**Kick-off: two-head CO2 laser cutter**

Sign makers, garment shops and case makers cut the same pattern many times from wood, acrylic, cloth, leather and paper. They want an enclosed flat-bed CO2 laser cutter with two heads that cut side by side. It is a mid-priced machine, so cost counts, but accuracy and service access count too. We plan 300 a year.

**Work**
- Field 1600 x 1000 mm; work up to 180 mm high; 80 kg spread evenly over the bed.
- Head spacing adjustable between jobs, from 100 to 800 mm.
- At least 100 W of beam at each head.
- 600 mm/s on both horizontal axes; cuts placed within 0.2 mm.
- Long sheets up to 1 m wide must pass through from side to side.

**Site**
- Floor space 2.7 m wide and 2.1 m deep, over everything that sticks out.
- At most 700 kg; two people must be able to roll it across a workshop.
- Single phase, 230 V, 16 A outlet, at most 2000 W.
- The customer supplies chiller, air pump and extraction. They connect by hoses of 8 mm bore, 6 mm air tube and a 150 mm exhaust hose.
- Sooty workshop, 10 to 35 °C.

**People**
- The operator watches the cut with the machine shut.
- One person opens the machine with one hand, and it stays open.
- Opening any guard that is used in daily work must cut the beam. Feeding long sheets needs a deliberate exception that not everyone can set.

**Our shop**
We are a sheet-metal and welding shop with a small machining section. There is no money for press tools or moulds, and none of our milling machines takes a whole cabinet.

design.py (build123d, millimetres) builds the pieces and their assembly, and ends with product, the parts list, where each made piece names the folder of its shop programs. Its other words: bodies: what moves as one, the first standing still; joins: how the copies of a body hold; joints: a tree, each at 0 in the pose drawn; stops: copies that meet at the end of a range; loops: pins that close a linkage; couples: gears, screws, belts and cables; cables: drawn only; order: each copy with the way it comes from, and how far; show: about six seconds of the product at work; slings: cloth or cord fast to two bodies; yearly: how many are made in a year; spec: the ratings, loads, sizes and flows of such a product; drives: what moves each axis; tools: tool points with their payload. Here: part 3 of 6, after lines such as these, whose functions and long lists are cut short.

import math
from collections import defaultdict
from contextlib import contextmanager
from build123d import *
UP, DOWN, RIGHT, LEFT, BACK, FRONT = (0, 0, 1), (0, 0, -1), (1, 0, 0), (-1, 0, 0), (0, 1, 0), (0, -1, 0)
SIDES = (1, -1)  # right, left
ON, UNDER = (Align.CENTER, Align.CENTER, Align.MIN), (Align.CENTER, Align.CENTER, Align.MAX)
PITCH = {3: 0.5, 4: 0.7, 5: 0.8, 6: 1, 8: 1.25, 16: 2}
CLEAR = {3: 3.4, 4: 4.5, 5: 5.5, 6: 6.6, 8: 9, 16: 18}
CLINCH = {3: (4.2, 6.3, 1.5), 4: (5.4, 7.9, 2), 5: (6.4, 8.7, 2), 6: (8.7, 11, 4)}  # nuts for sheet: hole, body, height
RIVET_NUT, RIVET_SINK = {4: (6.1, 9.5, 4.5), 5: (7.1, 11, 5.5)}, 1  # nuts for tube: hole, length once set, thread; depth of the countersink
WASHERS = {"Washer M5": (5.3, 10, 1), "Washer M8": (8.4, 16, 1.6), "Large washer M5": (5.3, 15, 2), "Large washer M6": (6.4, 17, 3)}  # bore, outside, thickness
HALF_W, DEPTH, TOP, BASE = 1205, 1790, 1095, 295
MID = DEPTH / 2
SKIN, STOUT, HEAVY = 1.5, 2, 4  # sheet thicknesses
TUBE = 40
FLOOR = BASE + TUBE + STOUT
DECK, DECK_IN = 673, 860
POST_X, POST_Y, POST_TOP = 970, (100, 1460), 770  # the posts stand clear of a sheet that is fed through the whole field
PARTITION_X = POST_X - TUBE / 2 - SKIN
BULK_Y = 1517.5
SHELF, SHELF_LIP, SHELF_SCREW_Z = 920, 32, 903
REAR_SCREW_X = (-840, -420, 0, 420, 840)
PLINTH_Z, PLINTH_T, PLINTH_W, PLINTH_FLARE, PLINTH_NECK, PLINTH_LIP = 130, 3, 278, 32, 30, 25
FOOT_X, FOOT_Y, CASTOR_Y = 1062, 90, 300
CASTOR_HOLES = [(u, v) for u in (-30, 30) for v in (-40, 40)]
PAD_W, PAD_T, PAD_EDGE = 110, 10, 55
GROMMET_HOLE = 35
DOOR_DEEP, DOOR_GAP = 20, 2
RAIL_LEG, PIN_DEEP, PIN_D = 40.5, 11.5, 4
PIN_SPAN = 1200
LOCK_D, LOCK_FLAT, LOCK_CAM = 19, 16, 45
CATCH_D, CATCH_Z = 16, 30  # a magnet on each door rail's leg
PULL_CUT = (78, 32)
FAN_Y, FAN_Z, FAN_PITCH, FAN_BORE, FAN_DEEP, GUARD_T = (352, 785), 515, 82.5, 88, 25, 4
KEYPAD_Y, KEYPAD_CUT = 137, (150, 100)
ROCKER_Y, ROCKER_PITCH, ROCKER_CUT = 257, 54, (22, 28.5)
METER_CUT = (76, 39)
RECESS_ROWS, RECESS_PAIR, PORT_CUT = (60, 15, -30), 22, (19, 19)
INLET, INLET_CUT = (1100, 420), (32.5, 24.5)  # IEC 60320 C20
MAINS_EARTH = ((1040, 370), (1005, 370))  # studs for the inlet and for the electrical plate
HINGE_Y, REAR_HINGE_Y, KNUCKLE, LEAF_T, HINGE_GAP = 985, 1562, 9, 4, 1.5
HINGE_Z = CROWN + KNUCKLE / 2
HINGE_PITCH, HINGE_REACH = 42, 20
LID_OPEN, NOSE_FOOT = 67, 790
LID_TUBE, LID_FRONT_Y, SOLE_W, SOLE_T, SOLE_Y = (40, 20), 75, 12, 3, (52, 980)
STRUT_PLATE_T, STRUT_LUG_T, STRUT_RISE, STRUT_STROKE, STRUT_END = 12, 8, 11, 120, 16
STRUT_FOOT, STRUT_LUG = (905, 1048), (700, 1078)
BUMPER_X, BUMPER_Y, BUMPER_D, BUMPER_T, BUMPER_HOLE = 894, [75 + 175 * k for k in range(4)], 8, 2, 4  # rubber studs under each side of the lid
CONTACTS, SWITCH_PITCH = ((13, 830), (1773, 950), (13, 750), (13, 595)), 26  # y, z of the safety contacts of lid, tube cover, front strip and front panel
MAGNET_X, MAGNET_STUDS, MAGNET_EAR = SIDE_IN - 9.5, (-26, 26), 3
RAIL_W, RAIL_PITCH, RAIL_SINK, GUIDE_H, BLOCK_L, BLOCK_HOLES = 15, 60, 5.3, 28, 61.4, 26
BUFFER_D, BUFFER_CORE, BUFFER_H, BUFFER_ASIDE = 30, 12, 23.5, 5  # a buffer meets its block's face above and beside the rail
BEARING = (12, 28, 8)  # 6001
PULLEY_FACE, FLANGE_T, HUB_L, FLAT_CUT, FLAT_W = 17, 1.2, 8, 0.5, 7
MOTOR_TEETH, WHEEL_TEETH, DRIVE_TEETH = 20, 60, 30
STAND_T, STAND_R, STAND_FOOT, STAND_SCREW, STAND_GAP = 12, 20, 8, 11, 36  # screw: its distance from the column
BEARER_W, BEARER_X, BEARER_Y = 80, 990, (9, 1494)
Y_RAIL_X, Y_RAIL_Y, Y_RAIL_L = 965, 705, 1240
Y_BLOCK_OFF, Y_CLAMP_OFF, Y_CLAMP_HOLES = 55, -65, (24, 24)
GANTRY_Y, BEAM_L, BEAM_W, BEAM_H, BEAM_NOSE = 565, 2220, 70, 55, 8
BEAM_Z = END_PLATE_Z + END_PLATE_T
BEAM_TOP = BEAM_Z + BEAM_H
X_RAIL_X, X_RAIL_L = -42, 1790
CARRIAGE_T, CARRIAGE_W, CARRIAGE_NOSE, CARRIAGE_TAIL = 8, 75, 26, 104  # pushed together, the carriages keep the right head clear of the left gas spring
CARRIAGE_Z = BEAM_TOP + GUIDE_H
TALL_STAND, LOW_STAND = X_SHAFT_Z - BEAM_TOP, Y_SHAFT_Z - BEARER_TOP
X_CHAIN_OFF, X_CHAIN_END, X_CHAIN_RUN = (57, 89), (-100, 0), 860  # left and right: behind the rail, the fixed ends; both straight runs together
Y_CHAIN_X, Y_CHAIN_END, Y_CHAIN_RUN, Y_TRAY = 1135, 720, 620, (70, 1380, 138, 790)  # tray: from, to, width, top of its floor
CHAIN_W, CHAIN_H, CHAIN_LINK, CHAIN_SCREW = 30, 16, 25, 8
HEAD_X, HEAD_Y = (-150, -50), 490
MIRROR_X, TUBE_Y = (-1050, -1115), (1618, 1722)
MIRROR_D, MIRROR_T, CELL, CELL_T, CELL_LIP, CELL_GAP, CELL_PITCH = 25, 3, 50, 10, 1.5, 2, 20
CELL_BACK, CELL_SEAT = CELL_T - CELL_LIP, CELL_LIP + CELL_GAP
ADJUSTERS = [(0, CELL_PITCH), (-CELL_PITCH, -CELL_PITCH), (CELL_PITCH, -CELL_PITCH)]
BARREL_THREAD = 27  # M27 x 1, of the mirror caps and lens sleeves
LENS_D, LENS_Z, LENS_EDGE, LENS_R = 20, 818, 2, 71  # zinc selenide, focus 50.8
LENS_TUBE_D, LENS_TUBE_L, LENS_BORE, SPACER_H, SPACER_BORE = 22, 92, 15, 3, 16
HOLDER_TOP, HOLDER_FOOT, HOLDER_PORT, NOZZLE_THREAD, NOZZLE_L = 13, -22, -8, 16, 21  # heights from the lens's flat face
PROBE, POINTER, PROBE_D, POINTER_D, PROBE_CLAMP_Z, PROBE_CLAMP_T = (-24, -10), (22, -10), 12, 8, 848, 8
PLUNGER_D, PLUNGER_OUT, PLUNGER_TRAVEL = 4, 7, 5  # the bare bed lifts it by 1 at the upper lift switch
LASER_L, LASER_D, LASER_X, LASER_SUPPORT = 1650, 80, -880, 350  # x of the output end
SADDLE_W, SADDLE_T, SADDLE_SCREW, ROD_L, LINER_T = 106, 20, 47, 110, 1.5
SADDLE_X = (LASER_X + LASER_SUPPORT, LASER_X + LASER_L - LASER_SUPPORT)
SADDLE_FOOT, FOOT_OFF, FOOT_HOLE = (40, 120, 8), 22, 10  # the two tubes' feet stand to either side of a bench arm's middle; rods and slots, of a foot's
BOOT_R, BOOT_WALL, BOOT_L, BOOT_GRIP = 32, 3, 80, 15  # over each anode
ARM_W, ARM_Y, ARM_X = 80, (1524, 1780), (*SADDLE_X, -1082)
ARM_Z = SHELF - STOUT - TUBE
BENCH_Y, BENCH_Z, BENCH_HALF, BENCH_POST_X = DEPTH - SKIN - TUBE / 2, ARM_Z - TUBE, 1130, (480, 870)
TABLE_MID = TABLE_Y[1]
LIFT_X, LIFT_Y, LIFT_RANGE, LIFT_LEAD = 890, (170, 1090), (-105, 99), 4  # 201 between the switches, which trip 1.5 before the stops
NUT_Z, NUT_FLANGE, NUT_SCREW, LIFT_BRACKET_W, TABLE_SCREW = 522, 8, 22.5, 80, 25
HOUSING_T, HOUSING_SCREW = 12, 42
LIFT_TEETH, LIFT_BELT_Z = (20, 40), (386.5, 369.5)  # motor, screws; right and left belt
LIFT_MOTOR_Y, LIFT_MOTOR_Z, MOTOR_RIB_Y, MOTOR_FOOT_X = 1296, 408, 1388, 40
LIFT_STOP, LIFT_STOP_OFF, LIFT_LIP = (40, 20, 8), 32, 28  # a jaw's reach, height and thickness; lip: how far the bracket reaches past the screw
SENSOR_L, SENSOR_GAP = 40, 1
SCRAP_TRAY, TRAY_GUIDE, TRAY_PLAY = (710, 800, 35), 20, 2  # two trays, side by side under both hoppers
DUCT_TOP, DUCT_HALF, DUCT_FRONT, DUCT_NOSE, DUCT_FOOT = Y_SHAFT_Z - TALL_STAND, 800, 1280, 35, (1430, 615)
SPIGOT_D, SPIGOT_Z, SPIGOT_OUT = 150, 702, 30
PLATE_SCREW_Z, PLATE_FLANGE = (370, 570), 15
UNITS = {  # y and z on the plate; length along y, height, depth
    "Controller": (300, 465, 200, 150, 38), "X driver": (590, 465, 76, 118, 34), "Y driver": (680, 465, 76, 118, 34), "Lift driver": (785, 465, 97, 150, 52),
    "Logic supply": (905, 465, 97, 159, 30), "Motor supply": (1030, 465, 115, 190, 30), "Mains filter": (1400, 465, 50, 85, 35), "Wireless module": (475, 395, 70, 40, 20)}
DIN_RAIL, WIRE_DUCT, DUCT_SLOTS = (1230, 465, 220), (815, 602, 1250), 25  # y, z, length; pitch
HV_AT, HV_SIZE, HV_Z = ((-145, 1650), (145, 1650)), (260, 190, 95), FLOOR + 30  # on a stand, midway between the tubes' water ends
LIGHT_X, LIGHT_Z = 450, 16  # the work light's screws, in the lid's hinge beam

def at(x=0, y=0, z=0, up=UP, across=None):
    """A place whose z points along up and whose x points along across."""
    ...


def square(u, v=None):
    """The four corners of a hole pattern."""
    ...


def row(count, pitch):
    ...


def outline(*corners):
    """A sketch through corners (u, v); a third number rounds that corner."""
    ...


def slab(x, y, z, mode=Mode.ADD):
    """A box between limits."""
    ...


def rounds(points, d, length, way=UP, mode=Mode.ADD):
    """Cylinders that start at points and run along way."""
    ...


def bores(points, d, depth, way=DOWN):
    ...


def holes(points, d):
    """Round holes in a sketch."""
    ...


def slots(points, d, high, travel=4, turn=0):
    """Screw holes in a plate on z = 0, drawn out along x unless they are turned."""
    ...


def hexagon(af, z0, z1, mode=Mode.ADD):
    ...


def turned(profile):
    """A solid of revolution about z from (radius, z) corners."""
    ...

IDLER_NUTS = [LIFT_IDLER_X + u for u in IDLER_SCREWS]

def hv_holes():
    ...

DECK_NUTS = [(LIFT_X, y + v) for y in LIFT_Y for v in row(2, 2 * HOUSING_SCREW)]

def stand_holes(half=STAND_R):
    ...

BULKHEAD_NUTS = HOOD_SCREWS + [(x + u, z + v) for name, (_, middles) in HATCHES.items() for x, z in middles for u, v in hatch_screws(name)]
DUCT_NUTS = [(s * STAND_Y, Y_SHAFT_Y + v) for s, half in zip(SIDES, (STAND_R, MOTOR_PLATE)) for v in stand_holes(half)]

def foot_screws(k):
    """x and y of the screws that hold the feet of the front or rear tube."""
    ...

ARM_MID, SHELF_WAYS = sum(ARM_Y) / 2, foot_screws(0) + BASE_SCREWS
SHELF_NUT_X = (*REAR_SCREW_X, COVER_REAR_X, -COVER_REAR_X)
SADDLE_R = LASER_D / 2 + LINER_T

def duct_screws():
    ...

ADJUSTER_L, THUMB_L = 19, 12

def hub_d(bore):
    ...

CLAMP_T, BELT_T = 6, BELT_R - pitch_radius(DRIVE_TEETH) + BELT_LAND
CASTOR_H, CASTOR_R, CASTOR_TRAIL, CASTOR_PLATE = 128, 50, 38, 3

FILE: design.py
def make_castor_fork():  # hangs from z = 0 and trails toward -y
    axle = CASTOR_R - CASTOR_H
    with BuildPart() as fork:
        with BuildSketch():
            RectangleRounded(85, 100, 8)
            holes(CASTOR_HOLES, CLEAR[8])
        extrude(amount=-CASTOR_PLATE)
        rounds([(0, 0, -CASTOR_PLATE)], 66, 19, DOWN)
        with BuildSketch(Plane.YZ.offset(18), Plane.YZ.offset(-21)):
            add(outline((24, -20), (-24, -20), (-CASTOR_TRAIL - 16, axle - 12, 9), (-CASTOR_TRAIL + 14, axle - 12, 9)))
        extrude(amount=3)
        rounds([(-25, -CASTOR_TRAIL, axle)], 12, 50, RIGHT)
    return fork.part


def make_castor_wheel():
    return turned([(6.1, -17.5), (14, -17.5), (16, -10), (38, -10), (40, -16), (CASTOR_R, -16, 5), (CASTOR_R, 16, 5), (40, 16), (38, 10), (16, 10), (14, 17.5), (6.1, 17.5)])


HINGE_L = 66


def hinge_leaf(side, knuckles):  # the pin lies along x, over z = 0
    with BuildPart() as leaf:
        slab((-HINGE_L / 2, HINGE_L / 2), (side * (KNUCKLE / 2 + 0.3), side * 30), (0, LEAF_T))
        fillet(leaf.edges().filter_by(Axis.Z).group_by(Axis.Y)[-1 if side > 0 else 0], 4)
        for a, b in knuckles:
            rounds([(a, 0, KNUCKLE / 2)], KNUCKLE, b - a, RIGHT)
            slab((a, b), (0, side * KNUCKLE), (0.5, LEAF_T))
        with Locations(*[(x, side * HINGE_REACH, LEAF_T) for x in row(2, HINGE_PITCH)]):
            CounterSinkHole(CLEAR[5] / 2, 5.6, counter_sink_angle=90)
    return leaf.part


def make_fixed_leaf():
    with BuildPart() as leaf:
        add(hinge_leaf(1, [(-HINGE_L / 2, -15), (15, HINGE_L / 2)]))
        rounds([(-15, 0, KNUCKLE / 2)], 4, 30, RIGHT)
    return leaf.part


def make_moving_leaf():
    with BuildPart() as leaf:
        add(hinge_leaf(-1, [(-14.85, 14.85)]))
        bores([(-15, 0, KNUCKLE / 2)], 4.08, 30, RIGHT)
    return leaf.part


def lid_open(y, z):
    """Where a point of the shut lid stands when the lid is open."""
    p = Vector(0, y - HINGE_Y, z - HINGE_Z).rotate(Axis.X, -LID_OPEN)
    return p.Y + HINGE_Y, p.Z + HINGE_Z


STRUT_TOP = lid_open(*STRUT_LUG)
STRUT_L = math.dist(STRUT_TOP, STRUT_FOOT)
STRUT_BODY, STRUT_GUIDE = STRUT_STROKE + 45, 30


def strut_socket(z, way):
    with BuildPart() as socket:  # the ball's stud points along +x
        rounds([(-7, 0, z)], 16, 10, RIGHT)
        rounds([(0, 0, z + 6 * way)], 10, STRUT_END - 6, (0, 0, way))
        with Locations((0, 0, z)):
            Sphere(5.1, mode=Mode.SUBTRACT)
    return socket.part


def make_strut_tube():  # from its ball along z
    end = STRUT_END + STRUT_BODY
    with BuildPart() as tube:
        add(turned([(0, STRUT_END), (9, STRUT_END, 3), (9, end, 1.5), (4.1, end), (4.1, end - STRUT_GUIDE), (7.6, end - STRUT_GUIDE), (7.6, STRUT_END + 3), (0, STRUT_END + 3)]))
        add(strut_socket(0, 1))
    return tube.part


def make_strut_rod():  # drawn right out, its piston against the guide
    piston = STRUT_END + STRUT_BODY - STRUT_GUIDE
    with BuildPart() as rod:
        add(turned([(0, piston - 6), (7.5, piston - 6), (7.5, piston), (4, piston), (4, STRUT_L - STRUT_END), (0, STRUT_L - STRUT_END)]))
        add(strut_socket(STRUT_L, -1))
    return rod.part


def make_ball_stud():  # M8
    with BuildPart() as stud:
        hexagon(13, 0, 3.8)
        Cylinder(3.25, STRUT_RISE, align=ON)
        Cylinder(4, STRUT_LUG_T, align=UNDER)
        with Locations((0, 0, STRUT_RISE)):
            Sphere(5)
    return stud.part


LOCK_GRIP = DOOR_DEEP + SKIN + 0.5  # with play for paint and folds


def make_lock_barrel():
    with BuildPart() as barrel:
        Cylinder(LOCK_D / 2, LOCK_GRIP - 0.2, align=UNDER)
        Box(LOCK_D, LOCK_FLAT, 2 * LOCK_GRIP, mode=Mode.INTERSECT)
        add(turned([(0, 0), (11.5, 0), (11.5, 2), (10, 3.5), (0, 3.5)]))
        slab((-1.2, 1.2), (-4, 4), (-6, 4), Mode.SUBTRACT)  # keyway
        bores([(0, 0, -LOCK_GRIP)], 5, 8, UP)
    return barrel.part


PLUG_D = 12


def make_lock_case():  # a barrel whose plug is a piece of its own
    with BuildPart() as case:
        add(make_lock_barrel())
        Hole(PLUG_D / 2 + 0.05)
    return case.part


def make_lock_plug():
    with BuildPart() as plug:
        rounds([(0, 0, 3.5)], PLUG_D, LOCK_GRIP + 3.5, DOWN)
        slab((-1.2, 1.2), (-4, 4), (-6, 4), Mode.SUBTRACT)  # keyway
        bores([(0, 0, -LOCK_GRIP)], 5, 8, UP)
    return plug.part


def make_catch():  # a magnet in a steel pot, tapped in its back
    with BuildPart() as pot:
        Cylinder(CATCH_D / 2, DOOR_DEEP - SKIN, align=ON)
        bores([(0, 0, 0)], 4, 8, UP)
    return pot.part


def make_lid_bumper():  # stands on z = 0; its barbed stem pushes into the sole
    r, top = BUMPER_HOLE / 2, BUMPER_T + SOLE_T
    return turned([(0, 0), (BUMPER_D / 2, 0, 1), (BUMPER_D / 2, BUMPER_T), (r, BUMPER_T), (r, top), (r + 0.6, top), (r - 0.6, top + 3), (0, top + 3)])


def make_lock_cam():  # with its screw; locked, it points to +x
    with BuildPart() as cam:
        with BuildSketch(Plane.XY.offset(-LOCK_GRIP - 2)):
            add(outline((-8, -8, 7), (LOCK_CAM, -8, 3), (LOCK_CAM, 8, 3), (-8, 8, 7)))
        extrude(amount=2)
        rounds([(0, 0, -LOCK_GRIP)], 5, 6)
        hexagon(8, -LOCK_GRIP - 5.5, -LOCK_GRIP - 2)
    return cam.part


def snap_case(cut, bezel, rim, deep):
    """A panel part that snaps into a cut-out in 1.5 sheet, whose face is z = 0."""
    with BuildPart() as case:
        with BuildSketch():
            RectangleRounded(*bezel, 1.5)
        extrude(amount=rim)
        Box(cut[0] - 0.3, cut[1] - 0.3, deep, align=UNDER)
        end = cut[0] / 2 - 0.2
        with BuildSketch(Plane.XZ):
            for s in SIDES:
                add(outline((s * end, -SKIN + 0.3), (s * (end + 0.7), -SKIN - 0.5), (s * end, -9)))
        extrude(amount=cut[1] / 5, both=True)
    return case.part


def make_pull():
    with BuildPart() as pull:
        add(snap_case(PULL_CUT, (84, 38), 2, 16))
        slab((-36, 36), (-13, 13), (-14, 2), Mode.SUBTRACT)
    return pull.part


def make_rocker_case():
    with BuildPart() as case:
        add(snap_case(ROCKER_CUT, (25, 31), 2, 18))
        slab((-9, 9), (-12, 12), (-3, 2), Mode.SUBTRACT)
        rounds([(u, v, -18) for u, v in square(10, 14)], 4, 8, DOWN)
    return case.part


def make_rocker():
    with BuildPart() as rocker:
        with BuildSketch(Plane.YZ):
            add(outline((-11.8, -3), (11.8, -3), (11.8, 6.5), (0, 3.5), (-11.8, 2.5)))
        extrude(amount=8.8, both=True)
    return rocker.part


def make_meter():
    with BuildPart() as meter:
        add(snap_case(METER_CUT, (79, 43), 2.5, 24))
        slab((-33, 33), (-15, 15), (2, 3), Mode.SUBTRACT)
    return meter.part


def make_port(mouth):
    with BuildPart() as port:
        add(snap_case(PORT_CUT, (22, 22), 1.5, 24))
        Box(*mouth, 24, mode=Mode.SUBTRACT)
    return port.part


def make_mains_inlet():
    with BuildPart() as inlet:
        add(snap_case(INLET_CUT, (36, 28), 2.5, 22))
        slab((-14.5, 14.5), (-10.5, 10.5), (-16, 3), Mode.SUBTRACT)
        with Locations((-6.5, -4, -16), (6.5, -4, -16), (0, 4, -16)):
            Box(5, 2, 14, align=ON)
    return inlet.part


SCREEN = (-22, 20, 84, 56)  # middle and size
KEYS = [(u, -36) for u in (-44, -24, -4, 16)] + [(52, 30), (52, -2), (38, 14), (66, 14), (52, 14), (42, -36), (64, -36), (42, -19), (64, -19), (-66, -36)]


def make_keypad_case():
    with BuildPart() as case:
        add(snap_case(KEYPAD_CUT, (160, 112), 3, 26))
    return case.part


def make_keypad_keys():
    with BuildPart() as keys:
        with BuildSketch(Plane.XY.offset(3)):
            RectangleRounded(*KEYPAD_CUT, 3)
            with Locations(SCREEN[:2]):
                Rectangle(*SCREEN[2:], mode=Mode.SUBTRACT)
        extrude(amount=0.5)
        with BuildSketch(Plane.XY.offset(3.5)):
            with Locations(*KEYS):
                RectangleRounded(13, 12, 2)
        extrude(amount=0.8)
    return keys.part


def make_button_body():  # 22 mm; its contact blocks clip on after the nut, and are drawn as one narrow box
    with BuildPart() as body:
        add(turned([(9.2, 8), (14.75, 8, 1.2), (14.75, 0), (11, 0), (11, -14), (0, -14), (0, 2), (9.2, 2)]))
        Box(15, 15, 44, align=UNDER)
    return body.part


def make_stop_head():
    return turned([(0, 2), (9, 2), (9, 12), (13, 12), (13, 28), (20, 30), (20, 40, 6), (0, 42)])


def make_button_head():
    return turned([(0, 2), (9, 2), (9, 9), (12, 9), (12, 16, 2), (0, 16)])


def make_switch_key():
    with BuildPart() as key:
        rounds([(0, 0, 2)], 18, 12)
        with BuildSketch(Plane.XZ):
            add(outline((-4, 14), (4, 14), (4, 19), (11, 22, 3), (11, 38, 7), (-11, 38, 7), (-11, 22, 3), (-4, 19)))
        extrude(amount=1, both=True)
    return key.part


def make_fan_frame():  # its outlet lies on z = 0
    with BuildPart() as frame:
        with BuildSketch():
            RectangleRounded(92, 92, 4)
            holes([(0, 0)], FAN_BORE)
            holes(square(FAN_PITCH), 4.3)
        extrude(amount=FAN_DEEP)
        with Locations((0, 0, FAN_DEEP)):
            Cylinder(18.5, 3, align=UNDER)
            for turn in (45, 135):
                Box(FAN_BORE + 2, 4, 3, rotation=(0, 0, turn), align=UNDER)
        rounds([(0, 0, 4)], 3, FAN_DEEP - 6)
    return frame.part


def make_fan_rotor():
    with BuildPart() as rotor:
        rounds([(0, 0, 2)], 37, FAN_DEEP - 5.5)
        with PolarLocations(30, 7):
            with Locations(Location((0, 0, 11.5), (40, 0, 0))):
                Box(24, 24, 1.2)
        bores([(0, 0, FAN_DEEP)], 3.1, FAN_DEEP - 3.9)
    return rotor.part


def make_fan_guard():
    with BuildPart() as guard:
        with BuildSketch():
            RectangleRounded(100, 100, 4)
            holes([(0, 0)], FAN_BORE)
            for r in (34, 23):
                Circle(r + 1)
                Circle(r - 1, mode=Mode.SUBTRACT)
            Circle(13)
            for turn in (45, 135):
                Rectangle(FAN_BORE + 2, 7, rotation=turn)
            holes(square(FAN_PITCH), CLEAR[4])
        extrude(amount=GUARD_T)
    return guard.part


def make_grommet(hole=GROMMET_HOLE, wall=STOUT):  # about the middle of its wall
    r, bore, half = hole / 2, 0.4 * hole, wall / 2
    return turned([(bore, -half - 2), (r + 0.3, -half - 2), (r + hole / 32, -half), (r, -half), (r, half), (r + 2, half), (r + 2, half + 2), (bore, half + 2)])


def make_sensor():  # M8 x 1, its face at z = 0
    return turned([(0, 0), (3.5, 0), (4, -0.5), (4, -SENSOR_L), (0, -SENSOR_L)])


def make_lid_contact():
    with BuildPart() as contact:
        Box(14, SWITCH_PITCH + 12, 12, align=ON)
        bores([(0, v, 12) for v in row(2, SWITCH_PITCH)], 3, 12)
    return contact.part


def make_magnet():
    with BuildPart() as magnet:
        Box(14, SWITCH_PITCH + 12, 20, align=ON)
        Box(14, 2 * MAGNET_STUDS[1] + 14, MAGNET_EAR, align=ON)
        bores([(0, v, MAGNET_EAR) for v in MAGNET_STUDS], CLEAR[4], MAGNET_EAR)
    return magnet.part


def make_light():  # along x, its back on z = 0
    with BuildPart() as light:
        Box(2 * LIGHT_X + 20, 16, 2, align=ON)
        Box(2 * LIGHT_X - 20, 16, 12, align=ON)
        slots([(s * LIGHT_X, 0) for s in SIDES], CLEAR[4], 2)
    return light.part


def make_chain(name):
    """A drag chain: its runs lie along x, from the fixed end at the origin and from the moving end under z = high, and join in a bend."""
    _, moving, high, runs = CHAINS[name]
    fixed, bend, r = 0, (runs + moving) / 2, high / 2
    with BuildPart() as chain:
        with BuildSketch(Plane.XZ):
            for grow, mode in ((0, Mode.ADD), (-CHAIN_H, Mode.SUBTRACT)):
                add(outline((min(fixed, moving) - 10, -grow), (bend + r + grow, -grow, r + grow - 0.1), (bend + r + grow, high + grow, r + grow - 0.1), (min(fixed, moving) - 10, high + grow)), mode=mode)
            for end, z in ((fixed, 0), (moving, high)):
                with Locations((end - 10, z)):
                    Rectangle(1000, high, align=(Align.MAX, Align.CENTER), mode=Mode.SUBTRACT)
        extrude(amount=CHAIN_W / 2, both=True)
        with BuildSketch(Plane.XZ):  # the room for the cables
            for grow, mode in ((-2, Mode.ADD), (2 - CHAIN_H, Mode.SUBTRACT)):
                add(outline((min(fixed, moving) - 11, -grow), (bend + r + grow, -grow, r + grow - 0.1), (bend + r + grow, high + grow, r + grow - 0.1), (min(fixed, moving) - 11, high + grow)), mode=mode)
        extrude(amount=CHAIN_W / 2 - 2, both=True, mode=Mode.SUBTRACT)
        gaps = [(x, 0, z) for end, z in ((fixed, CHAIN_H / 2), (moving, high - CHAIN_H / 2)) for x in range(round(end) + CHAIN_LINK, round(bend), CHAIN_LINK)]
        with Locations(*gaps):
            Box(CHAIN_LINK / 2, CHAIN_W - 4, CHAIN_H + 1, mode=Mode.SUBTRACT)
        for end, z, way in ((fixed, 0, UP), (moving, high, DOWN)):
            bores([(end, v, z) for v in row(2, 2 * CHAIN_SCREW)], CLEAR[3], 2, way)
            with Locations((end - 2, 0, z + way[2] * (CHAIN_H - 1))):
                Box(18, CHAIN_W - 4, 3, mode=Mode.SUBTRACT)
    return chain.part


CHAINS = {  # where its fixed end lies, and the moving end's distance along and above it; both straight runs together
    "Y chain": (at(Y_CHAIN_X, Y_CHAIN_END, Y_TRAY[3], across=BACK), GANTRY_Y - Y_CHAIN_END, BEAM_TOP - Y_TRAY[3], Y_CHAIN_RUN),
    **{name: (at(end, GANTRY_Y + off, BEAM_Z + STOUT, across=(s, 0, 0)), s * (x - end), CARRIAGE_Z - BEAM_Z - STOUT, X_CHAIN_RUN)
       for name, s, x, end, off in zip(("Left chain", "Right chain"), (-1, 1), HEAD_X, X_CHAIN_END, X_CHAIN_OFF)}}


def make_mirror():
    with BuildPart() as mirror_disc:
        Cylinder(MIRROR_D / 2, MIRROR_T, align=ON)
    return mirror_disc.part


def make_lens():  # convex side up
    r = LENS_D / 2
    with BuildPart() as lens:
        with BuildSketch(Plane.XZ):
            with BuildLine():
                crown = (0, LENS_EDGE + LENS_R - math.sqrt(LENS_R ** 2 - r ** 2))
                Polyline(crown, (0, 0), (r, 0), (r, LENS_EDGE))
                RadiusArc(crown, (r, LENS_EDGE), LENS_R)
            make_face()
        revolve(axis=Axis.Z)
    return lens.part


def make_air_elbow():  # M5, for 6 mm tube, which comes from +x
    with BuildPart() as elbow:
        Cylinder(2.5, 4, align=UNDER)
        hexagon(8, 0, 4)
        rounds([(0, 0, 4)], 10, 11)
        rounds([(0, 0, 10)], 9, 16, RIGHT)
        bores([(0, 0, 12)], 2.5, 16)
        bores([(16, 0, 10)], 6, 11, LEFT)
        bores([(16, 0, 10)], 2, 16, LEFT)
    return elbow.part


PROBE_L, POINTER_L = 122, 32


def make_probe():  # its plunger's tip is at z = 0
    r, bore = PROBE_D / 2, PLUNGER_D / 2 + 0.05
    return turned([(bore, PLUNGER_OUT), (3.5, PLUNGER_OUT), (r, 36), (r, PROBE_L), (0, PROBE_L), (0, 30 + PLUNGER_TRAVEL), (bore, 30 + PLUNGER_TRAVEL)])


def make_probe_plunger():
    return turned([(0, 0), (PLUNGER_D / 2, 0, 1.5), (PLUNGER_D / 2, 30), (0, 30)])


def make_pointer():
    return turned([(0, 2), (2, 2), (2, 0), (POINTER_D / 2, 0), (POINTER_D / 2, POINTER_L), (0, POINTER_L)])


LASER_NECK, NECK_R, ELECTRODE_R, LASER_NIPPLE = 60, 18, 28, (150, 1500)  # nipples: water out, in


def make_laser_tube():  # along z from its output coupler; water leaves upward at +x
    r, n, length = LASER_D / 2, LASER_NECK, LASER_L
    with BuildPart() as tube:
        add(turned([(0, 0), (NECK_R, 0), (NECK_R, n), (r, n + 45, 20), (r, length - n - 45, 20), (NECK_R, length - n), (NECK_R, length), (0, length)]))
        add(turned([(13, n + 20), (r - 2, n + 50), (r - 2, length - n - 50), (13, length - n - 20)]), mode=Mode.SUBTRACT)  # gas round the water jacket
        rounds([(0, 0, LASER_NIPPLE[0])], 9, r + 12, RIGHT)
        rounds([(0, 0, LASER_NIPPLE[1])], 9, r + 12, LEFT)
        rounds([(0, 0, n / 2), (0, 0, length - n / 2)], 3, ELECTRODE_R, RIGHT)  # cathode, anode
    return tube.part

def make_anode_boot():  # about the tube's axis, its end at z = 0; the lead passes beside the neck
    neck, r, wall = NECK_R - 0.15, BOOT_R, BOOT_WALL
    with BuildPart() as boot:
        add(turned([(0, 0), (neck, 0), (neck, -BOOT_GRIP), (neck + wall, -BOOT_GRIP), (neck + wall, 0), (r, 0), (r, -BOOT_L), (r + wall, -BOOT_L), (r + wall, wall, wall), (0, wall)]))
        bores([(ELECTRODE_R, 0, wall)], 6.5, wall)
    return boot.part


def make_liner():  # squeezed by a sixth
    inner, outer = LASER_D / 2 - 0.15, SADDLE_R + 0.15
    return turned([(inner, -SADDLE_T / 2), (outer, -SADDLE_T / 2), (outer, SADDLE_T / 2), (inner, SADDLE_T / 2)])


def make_bulkhead_barb(body=0):  # M14 x 1.5 through the panel, a barb to each side; body: a flow switch in line
    with BuildPart() as barb:
        add(turned([(3, 22), (4, 22), (4.8, 16), (4.2, 16), (4.2, 5), (7, 5), (7, -12), (4.2, -12), (4.2, -22 - body), (4.8, -22 - body), (4, -28 - body), (3, -28 - body)]))
        hexagon(17, 0, 5)
        if body:
            rounds([(0, 0, -14)], 13, body, DOWN)
        Hole(3)
    return barb.part


def make_air_port():  # M14 x 1.5 through the panel; 6 mm tube pushes in from both sides
    with BuildPart() as port:
        add(turned([(3, 12), (5.5, 12), (5.5, 5), (7, 5), (7, -12), (5.5, -12), (5.5, -20), (3, -20), (3, -6), (2, -6), (2, -2), (3, -2)]))
        hexagon(17, 0, 5)
        bores([(0, 0, 12)], 6, 14)
    return port.part


def make_unit(name):  # its back on z = 0, an ear at each end, terminals along its top edge
    _, _, w, h, deep = UNITS[name]
    with BuildPart() as case:
        Box(w, h, deep, align=ON)
        Box(min(w, 30), h + 22, 2, align=ON)
        bores([(0, v, 2) for v in row(2, h + 12)], CLEAR[4], 2)
        slab((4 - w / 2, w / 2 - 4), (h / 2 - 14, h / 2), (deep - 8, deep), Mode.SUBTRACT)
        bores([(u, h / 2 - 7, deep - 8) for u in row(int(w // 12), 8)], 4, 3)
        if h > 100:  # vents, or the fins of a heat sink
            with Locations(*[(u, -12, deep) for u in row(int(w // 16), 12)]):
                Box(4, h - 50, 3, mode=Mode.SUBTRACT)
    return case.part


def make_hv_supply():
    w, h, deep = HV_SIZE
    with BuildPart() as case:
        Box(w, h, deep, align=ON)
        Box(w + 26, h, 2, align=ON)
        bores([(u, v, 2) for u, v in square(w + 14, h - 40)], CLEAR[4], 2)
        with Locations(*[(u, 0, deep) for u in row(12, 14)]):
            Box(5, h - 70, 3, mode=Mode.SUBTRACT)
    return case.part


def make_din_rail():  # EN 60715, 35 x 7.5
    with BuildPart() as rail:
        with BuildSketch(Plane.YZ):
            add(outline((-17.5, 7.5), (-17.5, 6.5), (-13.5, 6.5), (-13.5, 0), (13.5, 0), (13.5, 6.5), (17.5, 6.5), (17.5, 7.5), (12.5, 7.5), (12.5, 1), (-12.5, 1), (-12.5, 7.5)))
        extrude(amount=DIN_RAIL[2] / 2, both=True)
        bores([(u, 0, 1) for u in row(2, DIN_RAIL[2] - 20)], CLEAR[4], 1)
    return rail.part


DIN_UNITS = {"Breaker": (60, 36, 80, 70, 2), "Contactor": (5, 45, 80, 80, 4), "Terminals": (-55, 62, 48, 42, 10)}  # place on the rail; width, height, depth, poles


def make_din_unit(name):  # clips over the rail's edges
    _, w, h, deep, poles = DIN_UNITS[name]
    with BuildPart() as unit:
        slab((-w / 2, w / 2), (-h / 2, h / 2), (3, 0.7 * deep))
        slab((-w / 2, w / 2), (-h / 4, h / 4), (3, deep) if h > 50 else (8, deep))
        slab((-w, w), (-17.55, 17.55), (6.4, 7.5), Mode.SUBTRACT)
        slab((-w, w), (-17, 17), (0, 7.5), Mode.SUBTRACT)
        bores([(u, e * (h / 2 - 6), 0.7 * deep) for u in row(poles, w / poles) for e in SIDES], 4, 4)
    return unit.part


def make_wire_duct():  # slotted, 30 x 40; its lid is left off
    length = WIRE_DUCT[2]
    with BuildPart() as duct:
        Box(length, 30, 40, align=ON)
        slab((-length, length), (-13.5, 13.5), (1.5, 40), Mode.SUBTRACT)
        with Locations(*[(u, 0, 10) for u in row(length // DUCT_SLOTS, DUCT_SLOTS)]):
            Box(12, 32, 40, align=ON, mode=Mode.SUBTRACT)
        slots([(y - WIRE_DUCT[0], 0) for y, _ in duct_screws()], CLEAR[4], 1.5)
    return duct.part


# ---------------------------------------------------------------- list of pieces

WHITE, GREY, BLUE, DARK = "#ececea paint", "#a0a1a2 paint", "#1f5aa6 paint", "#3b3c3e paint"
BLACK, BRIGHT, ANODISED, GOLD = "#1c1c1e paint", "aluminium", "black anodised", "gold anodised"
SHEET, STEEL, ALLOY, EXTRUDED = "steel DC01", "mild steel S235", "aluminium 6061-T6", "aluminium 6063-T6"


def made(material, finish, *names):
    return {name: {"folder": name.lower().replace(" ", "_"), "material": material, "finish": finish} for name in names}


def bought(what, material, finish, grams, *threads, **more):
    return {"bought": what, "material": material, "finish": finish, "grams": grams, **({"threads": list(threads)} if threads else {}), **more}


def male(d, z0, z1, pitch=None, x=0, y=0):
    return {"male": True, "d": d, "pitch": pitch or PITCH[d], "from": [x, y, z0], "to": [x, y, z1]}


def female(*sizes, **more):
    return {**male(*sizes, **more), "male": False}


def pulley(teeth, pitch, bore, grams, face=PULLEY_FACE):
    z = face / 2 + FLANGE_T + HUB_L / 2
    return bought(f"timing pulley HTD {pitch}M, {teeth} teeth, face {face}, bore {bore}", "aluminium", BRIGHT, grams,
                  {**female(4, 0, 0), "from": [bore / 2, 0, z], "to": [hub_d(bore) / 2, 0, z]})


def toothed_belt(what, grams):
    return bought(f"timing belt {what}, 15 wide", "rubber", "black rubber", grams, flexible=True)


Y_MOTOR, X_MOTOR = "NEMA stepper motor 23, 56 x 76, D shaft 8, 1.9 N m, 2.8 A", "NEMA stepper motor 23, 56 x 56, D shaft 8, 1.2 N m, 2.8 A"
LIFT_MOTOR, LEAD_SCREW = "NEMA stepper motor 34, 86 x 80, D shaft 14, 4.5 N m, 5 A", "lead screw Tr20 x 4 with flange nut, ends machined"
GAS_SPRING, HINGE = f"gas spring 8/18, stroke {STRUT_STROKE}, length 325, 750 N, damped, ball sockets", "surface hinge 66 x 60, four countersunk holes"
IDLER, FOOT, CASTOR = "toothed idler HTD 3M, 30 teeth, on two ball bearings, bore 8", "levelling foot M16 x 120, base 100, 800 kg", "swivel castor, top plate 100 x 85, 100 x 32 nylon, 200 kg"
CHAIN, FAN, KEYPAD = "drag chain 16 x 30 with end links", "axial fan 92 x 92 x 25, 24 V 3 W", "operator panel 24 V 3 W with screen and keypad"
ROCKER, MAINS_ROCKER = "rocker switch 22 x 28.5, 250 V 6 A", "lit rocker switch 22 x 28.5, 2 pole, 250 V 16 A"
STOP, START, KEY = "emergency stop button 22 mm, 40 mm head, 2 NC, 250 V 6 A", "push button 22 mm, 1 NO, 250 V 6 A", "key selector switch 22 mm, 3 positions, 2 NO, 250 V 6 A"
BUFFER, SEALED_BEARING = f"buffer bush {BUFFER_D} x {BUFFER_H}, rubber bonded to a steel sleeve, for M6", "ball bearing 6001 2RS, 12 x 28 x 8"
BACK_IDLER, CAM_LOCK, TOUCH_PROBE = "smooth flanged idler 40 x 17 on two ball bearings, bore 8", "cam lock 19 x 22, keyed alike", "touch probe 12 x 122, 24 V, plunger travel 5"
BUTTON_THREAD = male(22, 0, -14, 1.5)

PIECES = {
    **made(STEEL, DARK, "Plinth", "Plinth cap", "Foot pad"),
    **made(STEEL, WHITE, "Front sill", "Rear sill", "Long sill", "Floor rib", "Post", "Bearer", "Rail seat", "Spigot", "Roof rail", "Strut plate", "Lift stop", "Lid beam", "Cover beam",
           "Post cap", "Bench beam", "Bench post", "Bench arm", "Saddle riser", "Tray guide"),
    **made(SHEET, WHITE, "Floor", "Partition", "Deck", "Bulkhead", "Fume duct", "Duct floor", "Duct end", "Tube shelf", "Left housing", "Right housing", "Port recess", "Side frame", "Inner frame",
           "Lap plate", "Right corner cover", "Left corner cover", "Mains plate", "Water plate", "Side rail", "Top rail", "Front rail", "Y chain tray", "Supply stand", "Supply hood", "Y hatch", "Lift hatch"),
    **made(SHEET, GREY, "Rear panel", "Top panel", "Scrap tray", "Right upper door", "Left upper door", "Left lower door", "Electrics door", "Front panel",
           "Lid skin", "Lid cheek", "Tube cover", "Cover cheek", "X chain tray"),
    **made(SHEET, BLUE, "Right feed strip", "Left feed strip", "Front strip"),
    **made(STEEL, BLUE, "Strip bar"),
    **made(STEEL, GREY, "Lid rib", "Lid sole", "Lid front bar", "Lid hinge bar", "Strut lug", "Handle backing"),
    **made("acrylic", "#3c3c3c translucent plastic", "Top window", "Slit window"),
    **made(ALLOY, BRIGHT, "Handle bar", "Handle post", "Tall stand", "Low stand", "Y motor stand", "X motor stand", "X idler stand", "Y idler stand", "End plate",
           "Gantry mirror base", "Rear mirror base", "Lift bearing housing", "Lens spacer", "Tube saddle"),
    **made(ALLOY, ANODISED, "Carriage", "Mirror block", "Head riser", "Mirror plate", "Mirror cap", "Low mirror post", "High mirror post", "Lens sleeve", "Lens tube", "Lens holder", "Nozzle"),
    **made(ALLOY, GOLD, "Probe clamp"),
    **made(EXTRUDED, BRIGHT, "Gantry beam"),
    **made(EXTRUDED, ANODISED, "Blade"),
    **made("steel C45", "blackened steel", "Centre shaft", "Half shaft", "X shaft"),
    **made(STEEL, BLACK, "Table side", "Table bar"),
    **made(SHEET, BLACK, "Blade rack", "Side rim", "End rim", "Hopper", "Hopper end"),
    **made(STEEL, "zinc steel", "Lift bracket", "Lift shim", "Lift motor bracket", "Chain plate", "Idler plate", "Saddle foot", "Mirror shim", "Bearer shim"),
    **made("galvanised steel DX51D", "zinc steel", "Electrical plate"),
    **made("spring steel", "steel", "Mirror spring"),
    **made("FR4", "green plastic", "Interlock board"),

    "Bearing inner ring": bought(SEALED_BEARING, "hardened steel", "ground steel", 7),
    "Bearing outer ring": bought(SEALED_BEARING, "hardened steel", "ground steel", 15),
    **{f"Clinch nut M{m}": {"bought": f"CLINCH M{m}"} for m in CLINCH},
    **{f"Rivet nut M{m}": bought(f"blind rivet nut M{m}, countersunk head, sheet 1.5-4, steel", "zinc steel", "zinc steel", grams, female(m, thread - length, -length))
       for (m, (_, length, thread)), grams in zip(RIVET_NUT.items(), (1.2, 1.8))},
    "Clinch stud": {"bought": "STUD M4x12"},
    "Earth stud": {"bought": "STUD M4x12"},
    "Earth lug": bought("ring terminal M4 for 2.5 mm2", "copper", "tin", 1),
    "Toothed washer": bought("toothed lock washer DIN 6797 M4", "spring steel", "zinc steel", 0.12),
    "Door pin": bought("self-clinching pilot pin 4 x 12 with knurled collar", "stainless steel", "stainless steel", 1.2),
    "Set screw with thread lock": {"bought": "ISO4026 M4x5"},
    "Adjuster nut": {"bought": "ISO4035 M4x0.5"},
    "Sensor nut": {"bought": "ISO4035 M8x1"},
    "Axle nut": {"bought": "ISO7040 M8"},
    "Saddle nut": {"bought": "ISO7040 M5"},
    "Saddle rod with thread lock": {"bought": f"ROD M5x{ROD_L}"},
    "Washer M5": {"bought": "ISO7089 M5"},
    "Washer M8": {"bought": "ISO7089 M8"},
    "Large washer M5": bought("heavy washer DIN 7349, 5.3 x 15 x 2", "zinc steel", "zinc steel", 2.4),
    "Large washer M6": bought("heavy washer DIN 7349, 6.4 x 17 x 3", "zinc steel", "zinc steel", 4.6),
    "Long spacer": bought("steel spacer 8.4 x 16 x 25", "zinc steel", "zinc steel", 29),
    "Short spacer": bought("steel spacer 8.4 x 16 x 8", "zinc steel", "zinc steel", 9),
    "Flange nut": bought("flange nut M4 with nylon insert", "zinc steel", "zinc steel", 1.5, female(4, 0, 4.6)),
    "Standoff": {"bought": "STANDOFF M3x12"},
    "Adjuster": bought("knurled adjusting screw M4 x 0.5 x 19", "brass", "brass", 6, male(4, 0, -ADJUSTER_L, 0.5)),
    "Thumb screw": bought("knurled thumb screw M4 x 12", "steel", "blackened steel", 5, male(4, 0, -THUMB_L)),
    "Y rail": bought(f"profile rail 15, {Y_RAIL_L} long", "hardened steel", "ground steel", 1800),
    "X rail": bought(f"profile rail 15, {X_RAIL_L} long", "hardened steel", "ground steel", 2600),
    "Guide block": bought("ball carriage for profile rail 15, square, preloaded, 11.4 kN", "hardened steel", "ground steel", 180, *[female(4, GUIDE_H, GUIDE_H - 5, x=u, y=v) for u, v in square(BLOCK_HOLES)]),
    "Buffer": bought(BUFFER, "rubber", "black rubber", 16),
    "Buffer sleeve": bought(BUFFER, "zinc steel", "zinc steel", 15),
    "Y motor": bought(Y_MOTOR, "steel", "black paint", 1015),
    "Y motor shaft": bought(Y_MOTOR, "steel", "ground steel", 35),
    "X motor": bought(X_MOTOR, "steel", "black paint", 673),
    "X motor shaft": bought(X_MOTOR, "steel", "ground steel", 27),
    "Lift motor": bought(LIFT_MOTOR, "steel", "black paint", 2170),
    "Lift motor shaft": bought(LIFT_MOTOR, "steel", "ground steel", 130),
    "Motor pulley": pulley(MOTOR_TEETH, 3, 8, 13),
    "Y wheel": pulley(WHEEL_TEETH, 3, 14, 125),
    "X wheel": pulley(WHEEL_TEETH, 3, 12, 125),
    "Y pulley": pulley(DRIVE_TEETH, 3, 12, 30),
    "X pulley": pulley(DRIVE_TEETH, 3, 14, 28),
    "Lift motor pulley": pulley(LIFT_TEETH[0], 5, 14, 60, 2 * PULLEY_FACE),
    "Lift pulley": pulley(LIFT_TEETH[1], 5, 14, 150),
    "Idler wheel": bought(IDLER, "aluminium", BRIGHT, 35),
    "Idler core": bought(IDLER, "steel", "steel", 12),
    "Back idler wheel": bought(BACK_IDLER, "aluminium", BRIGHT, 68),
    "Back idler core": bought(BACK_IDLER, "steel", "steel", 12),
    "Y belt": toothed_belt("HTD 3M, steel cords, cut from the roll", 100),
    "X belt": toothed_belt("HTD 3M, steel cords, cut from the roll", 135),
    "Reduction belt": toothed_belt("HTD 3M, endless, 285 long", 10),
    "Lift belt": toothed_belt("HTD 5M, endless, 3800 long", 210),
    "Y belt clamp": bought("toothed belt clamp HTD 3M, 34 x 34, tapped M4", "aluminium", BRIGHT, 16, *[female(4, 0, CLAMP_T, x=u, y=v) for u, v in square(*Y_CLAMP_HOLES)]),
    "X belt clamp": bought("toothed belt clamp HTD 3M, 60 x 34", "aluminium", ANODISED, 29),
    "Coupling": bought("slit clamp coupling 12 to 12, 26 x 40", "aluminium", BRIGHT, 48),
    "Lead screw": bought(LEAD_SCREW, "steel", "steel", 600),
    "Lead nut": bought(LEAD_SCREW, "bronze", "bronze", 210, *[female(5, 0, -NUT_FLANGE, y=s * NUT_SCREW) for s in SIDES]),
    "Foot base": bought(FOOT, "nylon", "black plastic", 150),
    "Foot stud": bought(FOOT, "zinc steel", "zinc steel", 320, male(16, 45, 165)),
    "Castor fork": bought(CASTOR, "steel", "black paint", 600),
    "Castor wheel": bought(CASTOR, "nylon", "black plastic", 200),
    "Fixed leaf": bought(HINGE, "zinc", "chrome", 60),
    "Moving leaf": bought(HINGE, "zinc", "chrome", 55),
    "Strut tube": bought(GAS_SPRING, "steel", "black paint", 110),
    "Strut rod": bought(GAS_SPRING, "steel", "chrome", 75),
    "Ball stud": bought(GAS_SPRING, "zinc steel", "zinc steel", 12, male(8, 0, -STRUT_LUG_T)),
    "Lock case": bought(CAM_LOCK, "zinc", "chrome", 20, male(LOCK_D, 0, 0.2 - LOCK_GRIP, 1)),
    "Lock plug": bought(CAM_LOCK, "zinc", "chrome", 15, female(5, -LOCK_GRIP, 8 - LOCK_GRIP)),
    "Door catch": bought("pot magnet 16 x 18.5, 20 N, tapped M4", "zinc steel", "zinc steel", 26, female(4, 0, 8)),
    "Lid bumper": bought("push-in rubber bumper 8 x 2, for a 4 mm hole", "rubber", "black rubber", 0.2),
    "Lock barrel": bought(CAM_LOCK, "zinc", "chrome", 35, male(LOCK_D, 0, 0.2 - LOCK_GRIP, 1), female(5, 0.2 - LOCK_GRIP, 8 - LOCK_GRIP)),
    "Lock nut": bought("panel nut M19 x 1", "zinc steel", "zinc steel", 3, female(LOCK_D, 0, 3, 1)),
    "Lock cam": bought("straight cam 45 with its M5 screw", "zinc steel", "zinc steel", 15, male(5, -LOCK_GRIP, 6 - LOCK_GRIP)),
    "Pull": bought("snap-in recessed pull 84 x 38", "ABS", "black plastic", 14),
    "Rocker case": bought(ROCKER, "nylon", "black plastic", 10),
    "Rocker": bought(ROCKER, "nylon", "black plastic", 2),
    "Mains rocker case": bought(MAINS_ROCKER, "nylon", "black plastic", 10),
    "Mains rocker": bought(MAINS_ROCKER, "PC", "#c8201e plastic", 2),
    "Meter": bought("snap-in digital panel meter, 0 to 50 mA, isolated supply 24 V 1 W", "ABS", "black plastic", 45),
    "USB port": bought("snap-in USB socket", "ABS", "#55565a plastic", 10),
    "Network port": bought("snap-in RJ45 socket", "ABS", "#55565a plastic", 10),
    "Mains inlet": bought("snap-in IEC 60320 C20 inlet, 250 V 16 A", "nylon", "black plastic", 18),
    "Keypad case": bought(KEYPAD, "ABS", "#2c2e30 plastic", 290),
    "Keypad keys": bought(KEYPAD, "PET", "#8fc04a plastic", 5),
    "Stop body": bought(STOP, "nylon", "black plastic", 42, BUTTON_THREAD),
    "Stop head": bought(STOP, "nylon", "#d0201c plastic", 14),
    "Start body": bought(START, "nylon", "black plastic", 30, BUTTON_THREAD),
    "Button head": bought(START, "nylon", "#1f9a48 plastic", 4),
    "Key switch body": bought(KEY, "nylon", "black plastic", 45, BUTTON_THREAD),
    "Switch key": bought(KEY, "brass", "black plastic", 15),
    "Button nut": bought("fixing ring M22 x 1.5", "nylon", "grey plastic", 3, female(22, 0, 6, 1.5)),
    "Fan frame": bought(FAN, "PBT", "black plastic", 50),
    "Fan rotor": bought(FAN, "PBT", "dark grey plastic", 35),
    "Fan guard": bought("finger guard 92", "ABS", "black plastic", 16),
    "Grommet": bought("rubber grommet for a 35 mm hole, 35 x 28", "rubber", "black rubber", 4),
    "Beam grommet": bought("rubber grommet for a 24 mm hole, 24 x 19", "rubber", "black rubber", 2),
    "Sensor grommet": bought("rubber grommet for a 12 mm hole, 12 x 9.6", "rubber", "black rubber", 0.5),
    "Home sensor": bought("inductive proximity switch M8 x 1, 24 V, 2 mm on all metals", "brass", "nickel", 18, male(8, -0.5, -SENSOR_L, 1)),
    "Lid contact": bought("magnetic safety switch, two channels, 24 V 0.5 A", "ABS", "grey plastic", 12, *[female(3, 0, 12, y=v) for v in row(2, SWITCH_PITCH)]),
    "Lid magnet": bought("actuating magnet in a case with two ears", "ABS", "grey plastic", 22),
    "Work light": bought("LED light bar 24 V 9 W", "aluminium", "white plastic", 220),
    "Left chain": bought(CHAIN, "nylon", "black plastic", 300, flexible=True),
    "Right chain": bought(CHAIN, "nylon", "black plastic", 300, flexible=True),
    "Y chain": bought(CHAIN, "nylon", "black plastic", 248, flexible=True),
    "Mirror": bought("laser mirror 25 x 3, gold on silicon", "silicon", "gold", 3.5),
    "Lens": bought("focus lens 20, focal length 50.8, zinc selenide", "zinc selenide", "#e0a020 clear", 4),
    "Air elbow": bought("push-in elbow M5 for 6 mm tube", "brass", "nickel", 7, male(5, 0, -4)),
    "Probe": bought(TOUCH_PROBE, "brass", "brass", 57),
    "Probe plunger": bought(TOUCH_PROBE, "brass", "brass", 3),
    "Pointer": bought("red laser pointer module 8 x 32, 5 V 1 mW", "brass", "black paint", 7),
    "Laser tube": bought("sealed CO2 laser tube 1650 x 80, 130 W, water cooled", "glass", "clear", 4200),
    "Anode boot": bought("silicone cap 70 x 83 for a laser tube's anode, 40 kV", "silicone", "white rubber", 80),
    "Liner": bought("rubber strip 20 x 1.8", "rubber", "black rubber", 9),
    "Bulkhead barb": bought("bulkhead hose barb M14 x 1.5, 8 mm", "brass", "brass", 28, male(14, 0, -12, 1.5)),
    "Air port": bought("bulkhead push-in union M14 x 1.5 for 6 mm tube", "brass", "nickel", 26, male(14, 0, -12, 1.5)),
    "Flow switch": bought("in-line flow switch 24 V on a bulkhead barb M14 x 1.5", "brass", "brass", 55, male(14, 0, -12, 1.5)),
    "Barb nut": bought("panel nut M14 x 1.5", "brass", "brass", 5, female(14, 0, 4, 1.5)),
    "Controller": bought("DSP laser controller 24 V 12 W, three axes, two lasers", "steel", "black paint", 700),
    "X driver": bought("stepper driver 48 V 4.2 A", "aluminium", "black paint", 280),
    "Y driver": bought("stepper driver 48 V 4.2 A", "aluminium", "black paint", 280),
    "Lift driver": bought("stepper driver 48 V 7.2 A", "aluminium", "black paint", 570),
    "Logic supply": bought("enclosed power supply 230 V to 24 V 150 W", "aluminium", BRIGHT, 480),
    "Motor supply": bought("enclosed power supply 230 V to 48 V 450 W", "aluminium", BRIGHT, 850),
    "Mains filter": bought("mains filter 250 V 16 A", "steel", "nickel", 250),
    "Wireless module": bought("wireless network bridge 24 V 2 W", "ABS", "white plastic", 50),
    "HV supply": bought("enclosed CO2 laser power supply 230 V 750 W, strikes at 30 kV, runs at 24 kV 28 mA, TTL and PWM inputs", "aluminium", "#2b5f9e paint", 3400),
    "DIN rail": bought("mounting rail 35 x 7.5, 220 long", "zinc steel", "zinc steel", 72),
    "Breaker": bought("circuit breaker 2 pole, 230 V C16", "nylon", "white plastic", 220),
    "Contactor": bought("contactor 3 NO + 1 NO, 18 A, coil 24 V 4 W", "nylon", "dark grey plastic", 340),
    "Terminals": bought("ten rail terminals 4 mm2, 32 A, four of them for earth", "nylon", "grey plastic", 95),
    "Wire duct": bought("slotted wire duct 30 x 40", "PVC", "grey plastic", 230),
}
for piece, threads in {"Foot pad": [female(16, 0, PAD_T)], "Carriage": [female(BARREL_THREAD, 0, CARRIAGE_T, 1)], "Lens sleeve": [male(BARREL_THREAD, 2, 7.5, 1)],
                       "Mirror plate": [female(BARREL_THREAD, CELL_BACK, CELL_BACK - 6, 1)] + [female(4, CELL_BACK, -CELL_LIP, 0.5, u, v) for u, v in ADJUSTERS],
                       "Mirror cap": [male(BARREL_THREAD, 4, 8, 1)],
                       "Lens tube": [male(LENS_TUBE_D, 0, 8, 1)], "Nozzle": [male(NOZZLE_THREAD, 2, 7, 1)],
                       "Lens holder": [female(LENS_TUBE_D, 4.5, HOLDER_TOP, 1), female(NOZZLE_THREAD, HOLDER_FOOT, HOLDER_FOOT + 9, 1)]}.items():
    PIECES[piece]["threads"] = threads


# ---------------------------------------------------------------- where each copy stands, in the order of assembly

places, bodies, joins, order = defaultdict(list), defaultdict(list, cabinet=[]), [], []
benches = [order]
STANDARD = {"Screw": "ISO4762", "Button screw": "ISO7380", "Sunk screw": "ISO10642"}
LOCKED = [(3, 25), (4, 8), (4, 35), (6, 16)]  # these clamp a spring, plastic, rubber or too little metal to stay tight by themselves


def place(piece, body, *spots):
    """Copies of a piece on a body; gives their names."""
    names = [f"{piece}-{len(places[piece]) + k + 1}" for k in range(len(spots))]
    places[piece] += spots
    bodies[body] += names
    return names


def fit(names, way=UP, travel=60, then=(), **how):
    """One step of the order; then: the further moves that lead out of the cabinet."""
    if then:
        how["path"] = [[c * travel for c in way], *map(list, then)]
    straight = {} if "path" in how or "in_place" in how else {"from": list(way), "travel": travel}
    benches[-1].append({"put": names, **straight, **how})
    return names[0]


def put(piece, body, spot, way=UP, travel=60, join=None, to=(), **how):
    name = fit(place(piece, body, spot), way, travel, **how)
    joins.extend([name, other, join] for other in to)
    return name


def weld(piece, spot, *to, body="cabinet", way=UP, travel=60):
    return put(piece, body, spot, way, travel, "weld", to)


@contextmanager
def group(name, way=UP, travel=60, **how):
    """What is put within is built aside, and then goes in as one."""
    benches.append([])
    yield
    steps = benches.pop()
    benches[-1].append({"group": name, "steps": steps})
    fit([f"@{name}"], way, travel, **how)


def axis_of(spot, way=UP):
    """A direction of a place, as the machine sees it."""
    return [round(c, 4) for c in (spot * Pos(way)).position - spot.position]


def fasten(piece, body, spot, points, up=UP, travel=10, then=()):
    """Small parts at points of a place; each comes in along its own z."""
    names = place(piece, body, *[spot * at(*p, up=up) for p in points])
    fit(names, axis_of(spot, up), travel, then)
    return names


def screws(m, length, body, spot, points, up=UP, kind="Screw", then=()):
    piece = f"{kind} M{m}x{length}" + " with nylon patch" * ((m, length) in LOCKED)
    PIECES[piece] = {"bought": f"{STANDARD[kind]} M{m}x{length}"}
    return fasten(piece, body, spot, points, up, length + 1, then)


def washed_screws(washer, m, length, body, spot, points, then=()):
    """Screws on washers, for slots and floating holes; points lie under the washers."""
    fasten(washer, body, spot, points, UP, length + 1, then)
    screws(m, length, body, spot, [(u, v, z + WASHERS[washer][2]) for u, v, z in points], then=then)


def nuts(m, body, spot, points, up=UP, travel=12):
    PIECES[f"Nut M{m}"] = {"bought": f"ISO4032 M{m}"}
    return fasten(f"Nut M{m}", body, spot, points, up, travel)


def pressed(piece, sheet, body, spot, points, up=UP):
    """Clinch studs, pins and standoffs, which go in from behind."""
    names = place(piece, body, *[spot * at(*p, up=up) for p in points])
    fit(names, opposite(axis_of(spot, up)), 14)
    joins.extend([name, sheet, "press"] for name in names)


def clinch_nuts(m, sheet, body, spot, points, up=UP):
    joins.extend([name, sheet, "press"] for name in fasten(f"Clinch nut M{m}", body, spot, points, up, 14))


def rivet_nuts(m, tube, body, spot, points, up=UP):
    joins.extend([name, tube, "crimp"] for name in fasten(f"Rivet nut M{m}", body, spot, points, up, 14))


def earth_lug(body, spot, then=()):
    """A lug on a stud of its own, where the paint is masked; gives the place at which its wire leaves along x."""
    for piece, z in (("Toothed washer", 0), ("Earth lug", 0.5), ("Flange nut", 1.3)):
        fasten(piece, body, spot, [(0, 0, z)], travel=12, then=then)
    return spot * Pos(16, 0, 2.7)


def level(points, z):
    return [(u, v, z) for u, v in points]


def unit(spot, *parts, way=UP, travel=60, **how):
    """The parts (piece, body) of one bought unit."""
    names = [place(piece, body, spot)[0] for piece, body in parts]
    fit(names, way, travel, **how)
    return names


def snap_in(spot, panel, *pieces, body="cabinet"):
    case = unit(spot, *[(piece, body) for piece in pieces], way=axis_of(spot), travel=32)[0]
    joins.append([case, panel, "snap"])


def grommet(spot, sheet):
    put("Grommet", "cabinet", spot, axis_of(spot), 6, "snap", [sheet])


def bearing(spot, seat, fixed, turning, deep=STAND_T):
    """A 6001 pressed into the seat of the piece that stands at spot."""
    outer, inner = unit(spot * Pos(0, 0, deep - BEARING[2]), ("Bearing outer ring", fixed), ("Bearing inner ring", turning), way=axis_of(spot), travel=12)
    joins.append([outer, seat, "press"])
    return inner


def keyed_pulley(piece, body, spot, bore, way, travel=40, face=PULLEY_FACE):
    name = put(piece, body, spot, way, travel)
    fasten("Set screw with thread lock", body, spot, [(bore / 2 - FLAT_CUT + 5, 0, face / 2 + FLANGE_T + HUB_L / 2)], RIGHT, 6)
    return name


def stand_screws(body, spot, high, xs=stand_holes(), then=()):
    screws(5, 20 if high == LOW_STAND else 16, body, spot, [(x, STAND_FOOT - high, STAND_T / 2) for x in xs], BACK, then=then)


def opposite(way):
    return [-c for c in way]


HERE, C = Location(), "cabinet"
OUT, HAND = {1: RIGHT, -1: LEFT}, {1: "right", -1: "left"}


def turned_over(s, z):
    """A flat plate as drawn on the right, turned over on the left."""
    return at(0, 0, z, (0, 0, s), OUT[s])


def nutted(piece, name, spot, sets, *to, way=UP, travel=60):
    """A sheet that gets its sets of clinch nuts (size, points, side) before it is welded in."""
    with group(name, way, travel):
        sheet = put(piece, C, spot)
        for m, points, up in sets:
            clinch_nuts(m, sheet, C, HERE, points, up)
    joins.extend([sheet, other, "weld"] for other in to)
    return sheet


def pinned_rail(piece, name, spot, *to, way):
    """A door rail with its two pins, welded in."""
    up = axis_of(spot)[2] > 0
    with group(name, way):
        rail = put(piece, C, spot)
        pressed("Door pin", rail, C, spot, [(x, PIN_DEEP - DOOR_DEEP, 0 if up else SKIN) for x in row(2, PIN_SPAN)], UP if up else DOWN)
    joins.extend([rail, other, "weld"] for other in to)
    return rail


# The welded cabinet
front_sill = put("Front sill", C, at(0, SKIN + TUBE / 2, BASE))
long_sills = {s: [weld("Long sill", at(s * x, MID, BASE, across=BACK), front_sill) for x in (POST_X, HALF_W - SKIN - TUBE / 2)] for s in SIDES}
rear_sill = weld("Rear sill", at(0, DEPTH - SKIN - TUBE / 2, BASE), *long_sills[1], *long_sills[-1])
ribs = [weld("Floor rib", at(0, y, BASE), long_sills[1][0], long_sills[-1][0]) for y in (*LIFT_Y, MOTOR_RIB_Y)]
rivet_nuts(4, rear_sill, C, HERE, [(x, DEPTH - SKIN, BASE + TUBE / 2) for x in REAR_SCREW_X], BACK)
for rib, y in zip(ribs, (*LIFT_Y, MOTOR_RIB_Y)):
    xs = [LIFT_X + u for u in row(2, 2 * HOUSING_SCREW)] + IDLER_NUTS * (y == LIFT_Y[1]) if y in LIFT_Y else [MOTOR_FOOT_X]
    rivet_nuts(5, rib, C, HERE, [(s * x, y, BASE + TUBE) for s in SIDES for x in xs])
plinths, floors, partitions, decks, bearers, inner_frames, roof_rails, housings, end_walls, ledges = ({} for _ in range(10))
for s in SIDES:
    with group(f"{HAND[s]} plinth", DOWN):
        plinths[s] = put("Plinth", C, at(s * HALF_W, MID, PLINTH_Z, across=OUT[s]))
        for e in SIDES:
            weld("Foot pad", at(s * FOOT_X, MID - e * (MID - FOOT_Y), PLINTH_Z + PLINTH_T, across=OUT[e]), plinths[s], travel=180)
            weld("Plinth cap", at(s * HALF_W, MID - e * (MID - PLINTH_T / 2), PLINTH_Z, across=OUT[s]), plinths[s], way=(0, -e, 0))
    joins.extend([plinths[s], other, "weld"] for other in (front_sill, rear_sill, *ribs))
    with group(f"{HAND[s]} floor"):
        floors[s] = put("Floor", C, turned_over(s, FLOOR - STOUT / 2))
        pressed("Door pin", floors[s], C, HERE, [(s * (HALF_W - PIN_DEEP), MID + v, FLOOR - STOUT) for v in row(2, PIN_SPAN)])
    joins.extend([floors[s], other, "weld"] for other in (front_sill, rear_sill, *long_sills[s], *ribs))
    posts = [weld("Post", at(s * (POST_X - TUBE / 2), y, (FLOOR + POST_TOP) / 2, OUT[s], UP), floors[s]) for y in POST_Y]
    partitions[s] = weld("Partition", at(s * (PARTITION_X + SKIN / 2)), floors[s], *posts, way=OUT[-s])
    lift_stops = [weld("Lift stop", at(s * PARTITION_X, y - e * LIFT_STOP_OFF, across=OUT[s]), partitions[s], floors[s], way=OUT[-s]) for y, e in zip(LIFT_Y, SIDES)]
    decks[s] = nutted("Deck", f"{HAND[s]} deck", turned_over(s, DECK - STOUT / 2), [(5, [(s * x, y, DECK) for x, y in DECK_NUTS], UP)], partitions[s], *lift_stops, travel=130)
    for post, y in zip(posts, POST_Y):
        weld("Post cap", at(s * BEARER_X, y, POST_TOP, across=OUT[s]), post)
        if s > 0:
            rivet_nuts(5, post, C, HERE, [(POST_X + TUBE / 2, y, z) for z in PLATE_SCREW_Z], RIGHT)
    weld("Tray guide", at(s * (SCRAP_TRAY[0] + TRAY_PLAY + TRAY_GUIDE / 2), TABLE_MID, FLOOR, across=BACK), floors[s])
weld("Tray guide", at(0, TABLE_MID + (SCRAP_TRAY[1] + TRAY_GUIDE) / 2, FLOOR), *floors.values())
bulkhead = nutted("Bulkhead", "bulkhead", at(0, BULK_Y), [(4, [(x, BULK_Y, z) for x, z in BULKHEAD_NUTS], FRONT)], *floors.values(), *partitions.values(), *decks.values(), way=BACK)
nutted("Supply stand", "supply stand", HERE, [(4, level(hv_holes(), HV_Z - STOUT), DOWN)], *floors.values())
duct_floor = weld("Duct floor", HERE, bulkhead, way=FRONT)
duct = nutted("Fume duct", "duct top", HERE, [(5, level(DUCT_NUTS, DUCT_TOP - STOUT), DOWN)], bulkhead, duct_floor, way=FRONT)
for s in SIDES:
    weld("Duct end", at(s * (DUCT_HALF + STOUT / 2)), duct, bulkhead, way=FRONT, travel=260)
weld("Spigot", at(0, BULK_Y + SKIN, SPIGOT_Z, BACK), bulkhead, way=BACK)
bench_posts = [weld("Bench post", at(s * (x - TUBE / 2), BENCH_Y, (FLOOR + BENCH_Z) / 2, OUT[s], UP), floors[s]) for s in SIDES for x in BENCH_POST_X]
bench_beam = weld("Bench beam", at(0, BENCH_Y, BENCH_Z), *bench_posts)
arms = [weld("Bench arm", at(x, ARM_MID, ARM_Z, across=BACK), bench_beam) for x in ARM_X]
for k, arm in enumerate(arms):
    rivet_nuts(5, arm, C, HERE, level(SHELF_WAYS[2 * k:2 * k + 2], ARM_Z + TUBE))
shelf = nutted("Tube shelf", "shelf", at(0, 0, SHELF), [(4, [(x, DEPTH - SKIN - STOUT, SHELF_SCREW_Z) for x in SHELF_NUT_X], FRONT)], bulkhead, *arms, travel=200)
for k, x in enumerate(SADDLE_X):
    riser = weld("Saddle riser", at(x + FOOT_OFF, TUBE_Y[1], SHELF, across=BACK), shelf)
    rivet_nuts(5, riser, C, HERE, level(foot_screws(1)[2 * k:2 * k + 2], SHELF + TUBE))
MAINS_EARTH_AT = [at(x, DEPTH - SKIN, z, FRONT, UP) for x, z in MAINS_EARTH]
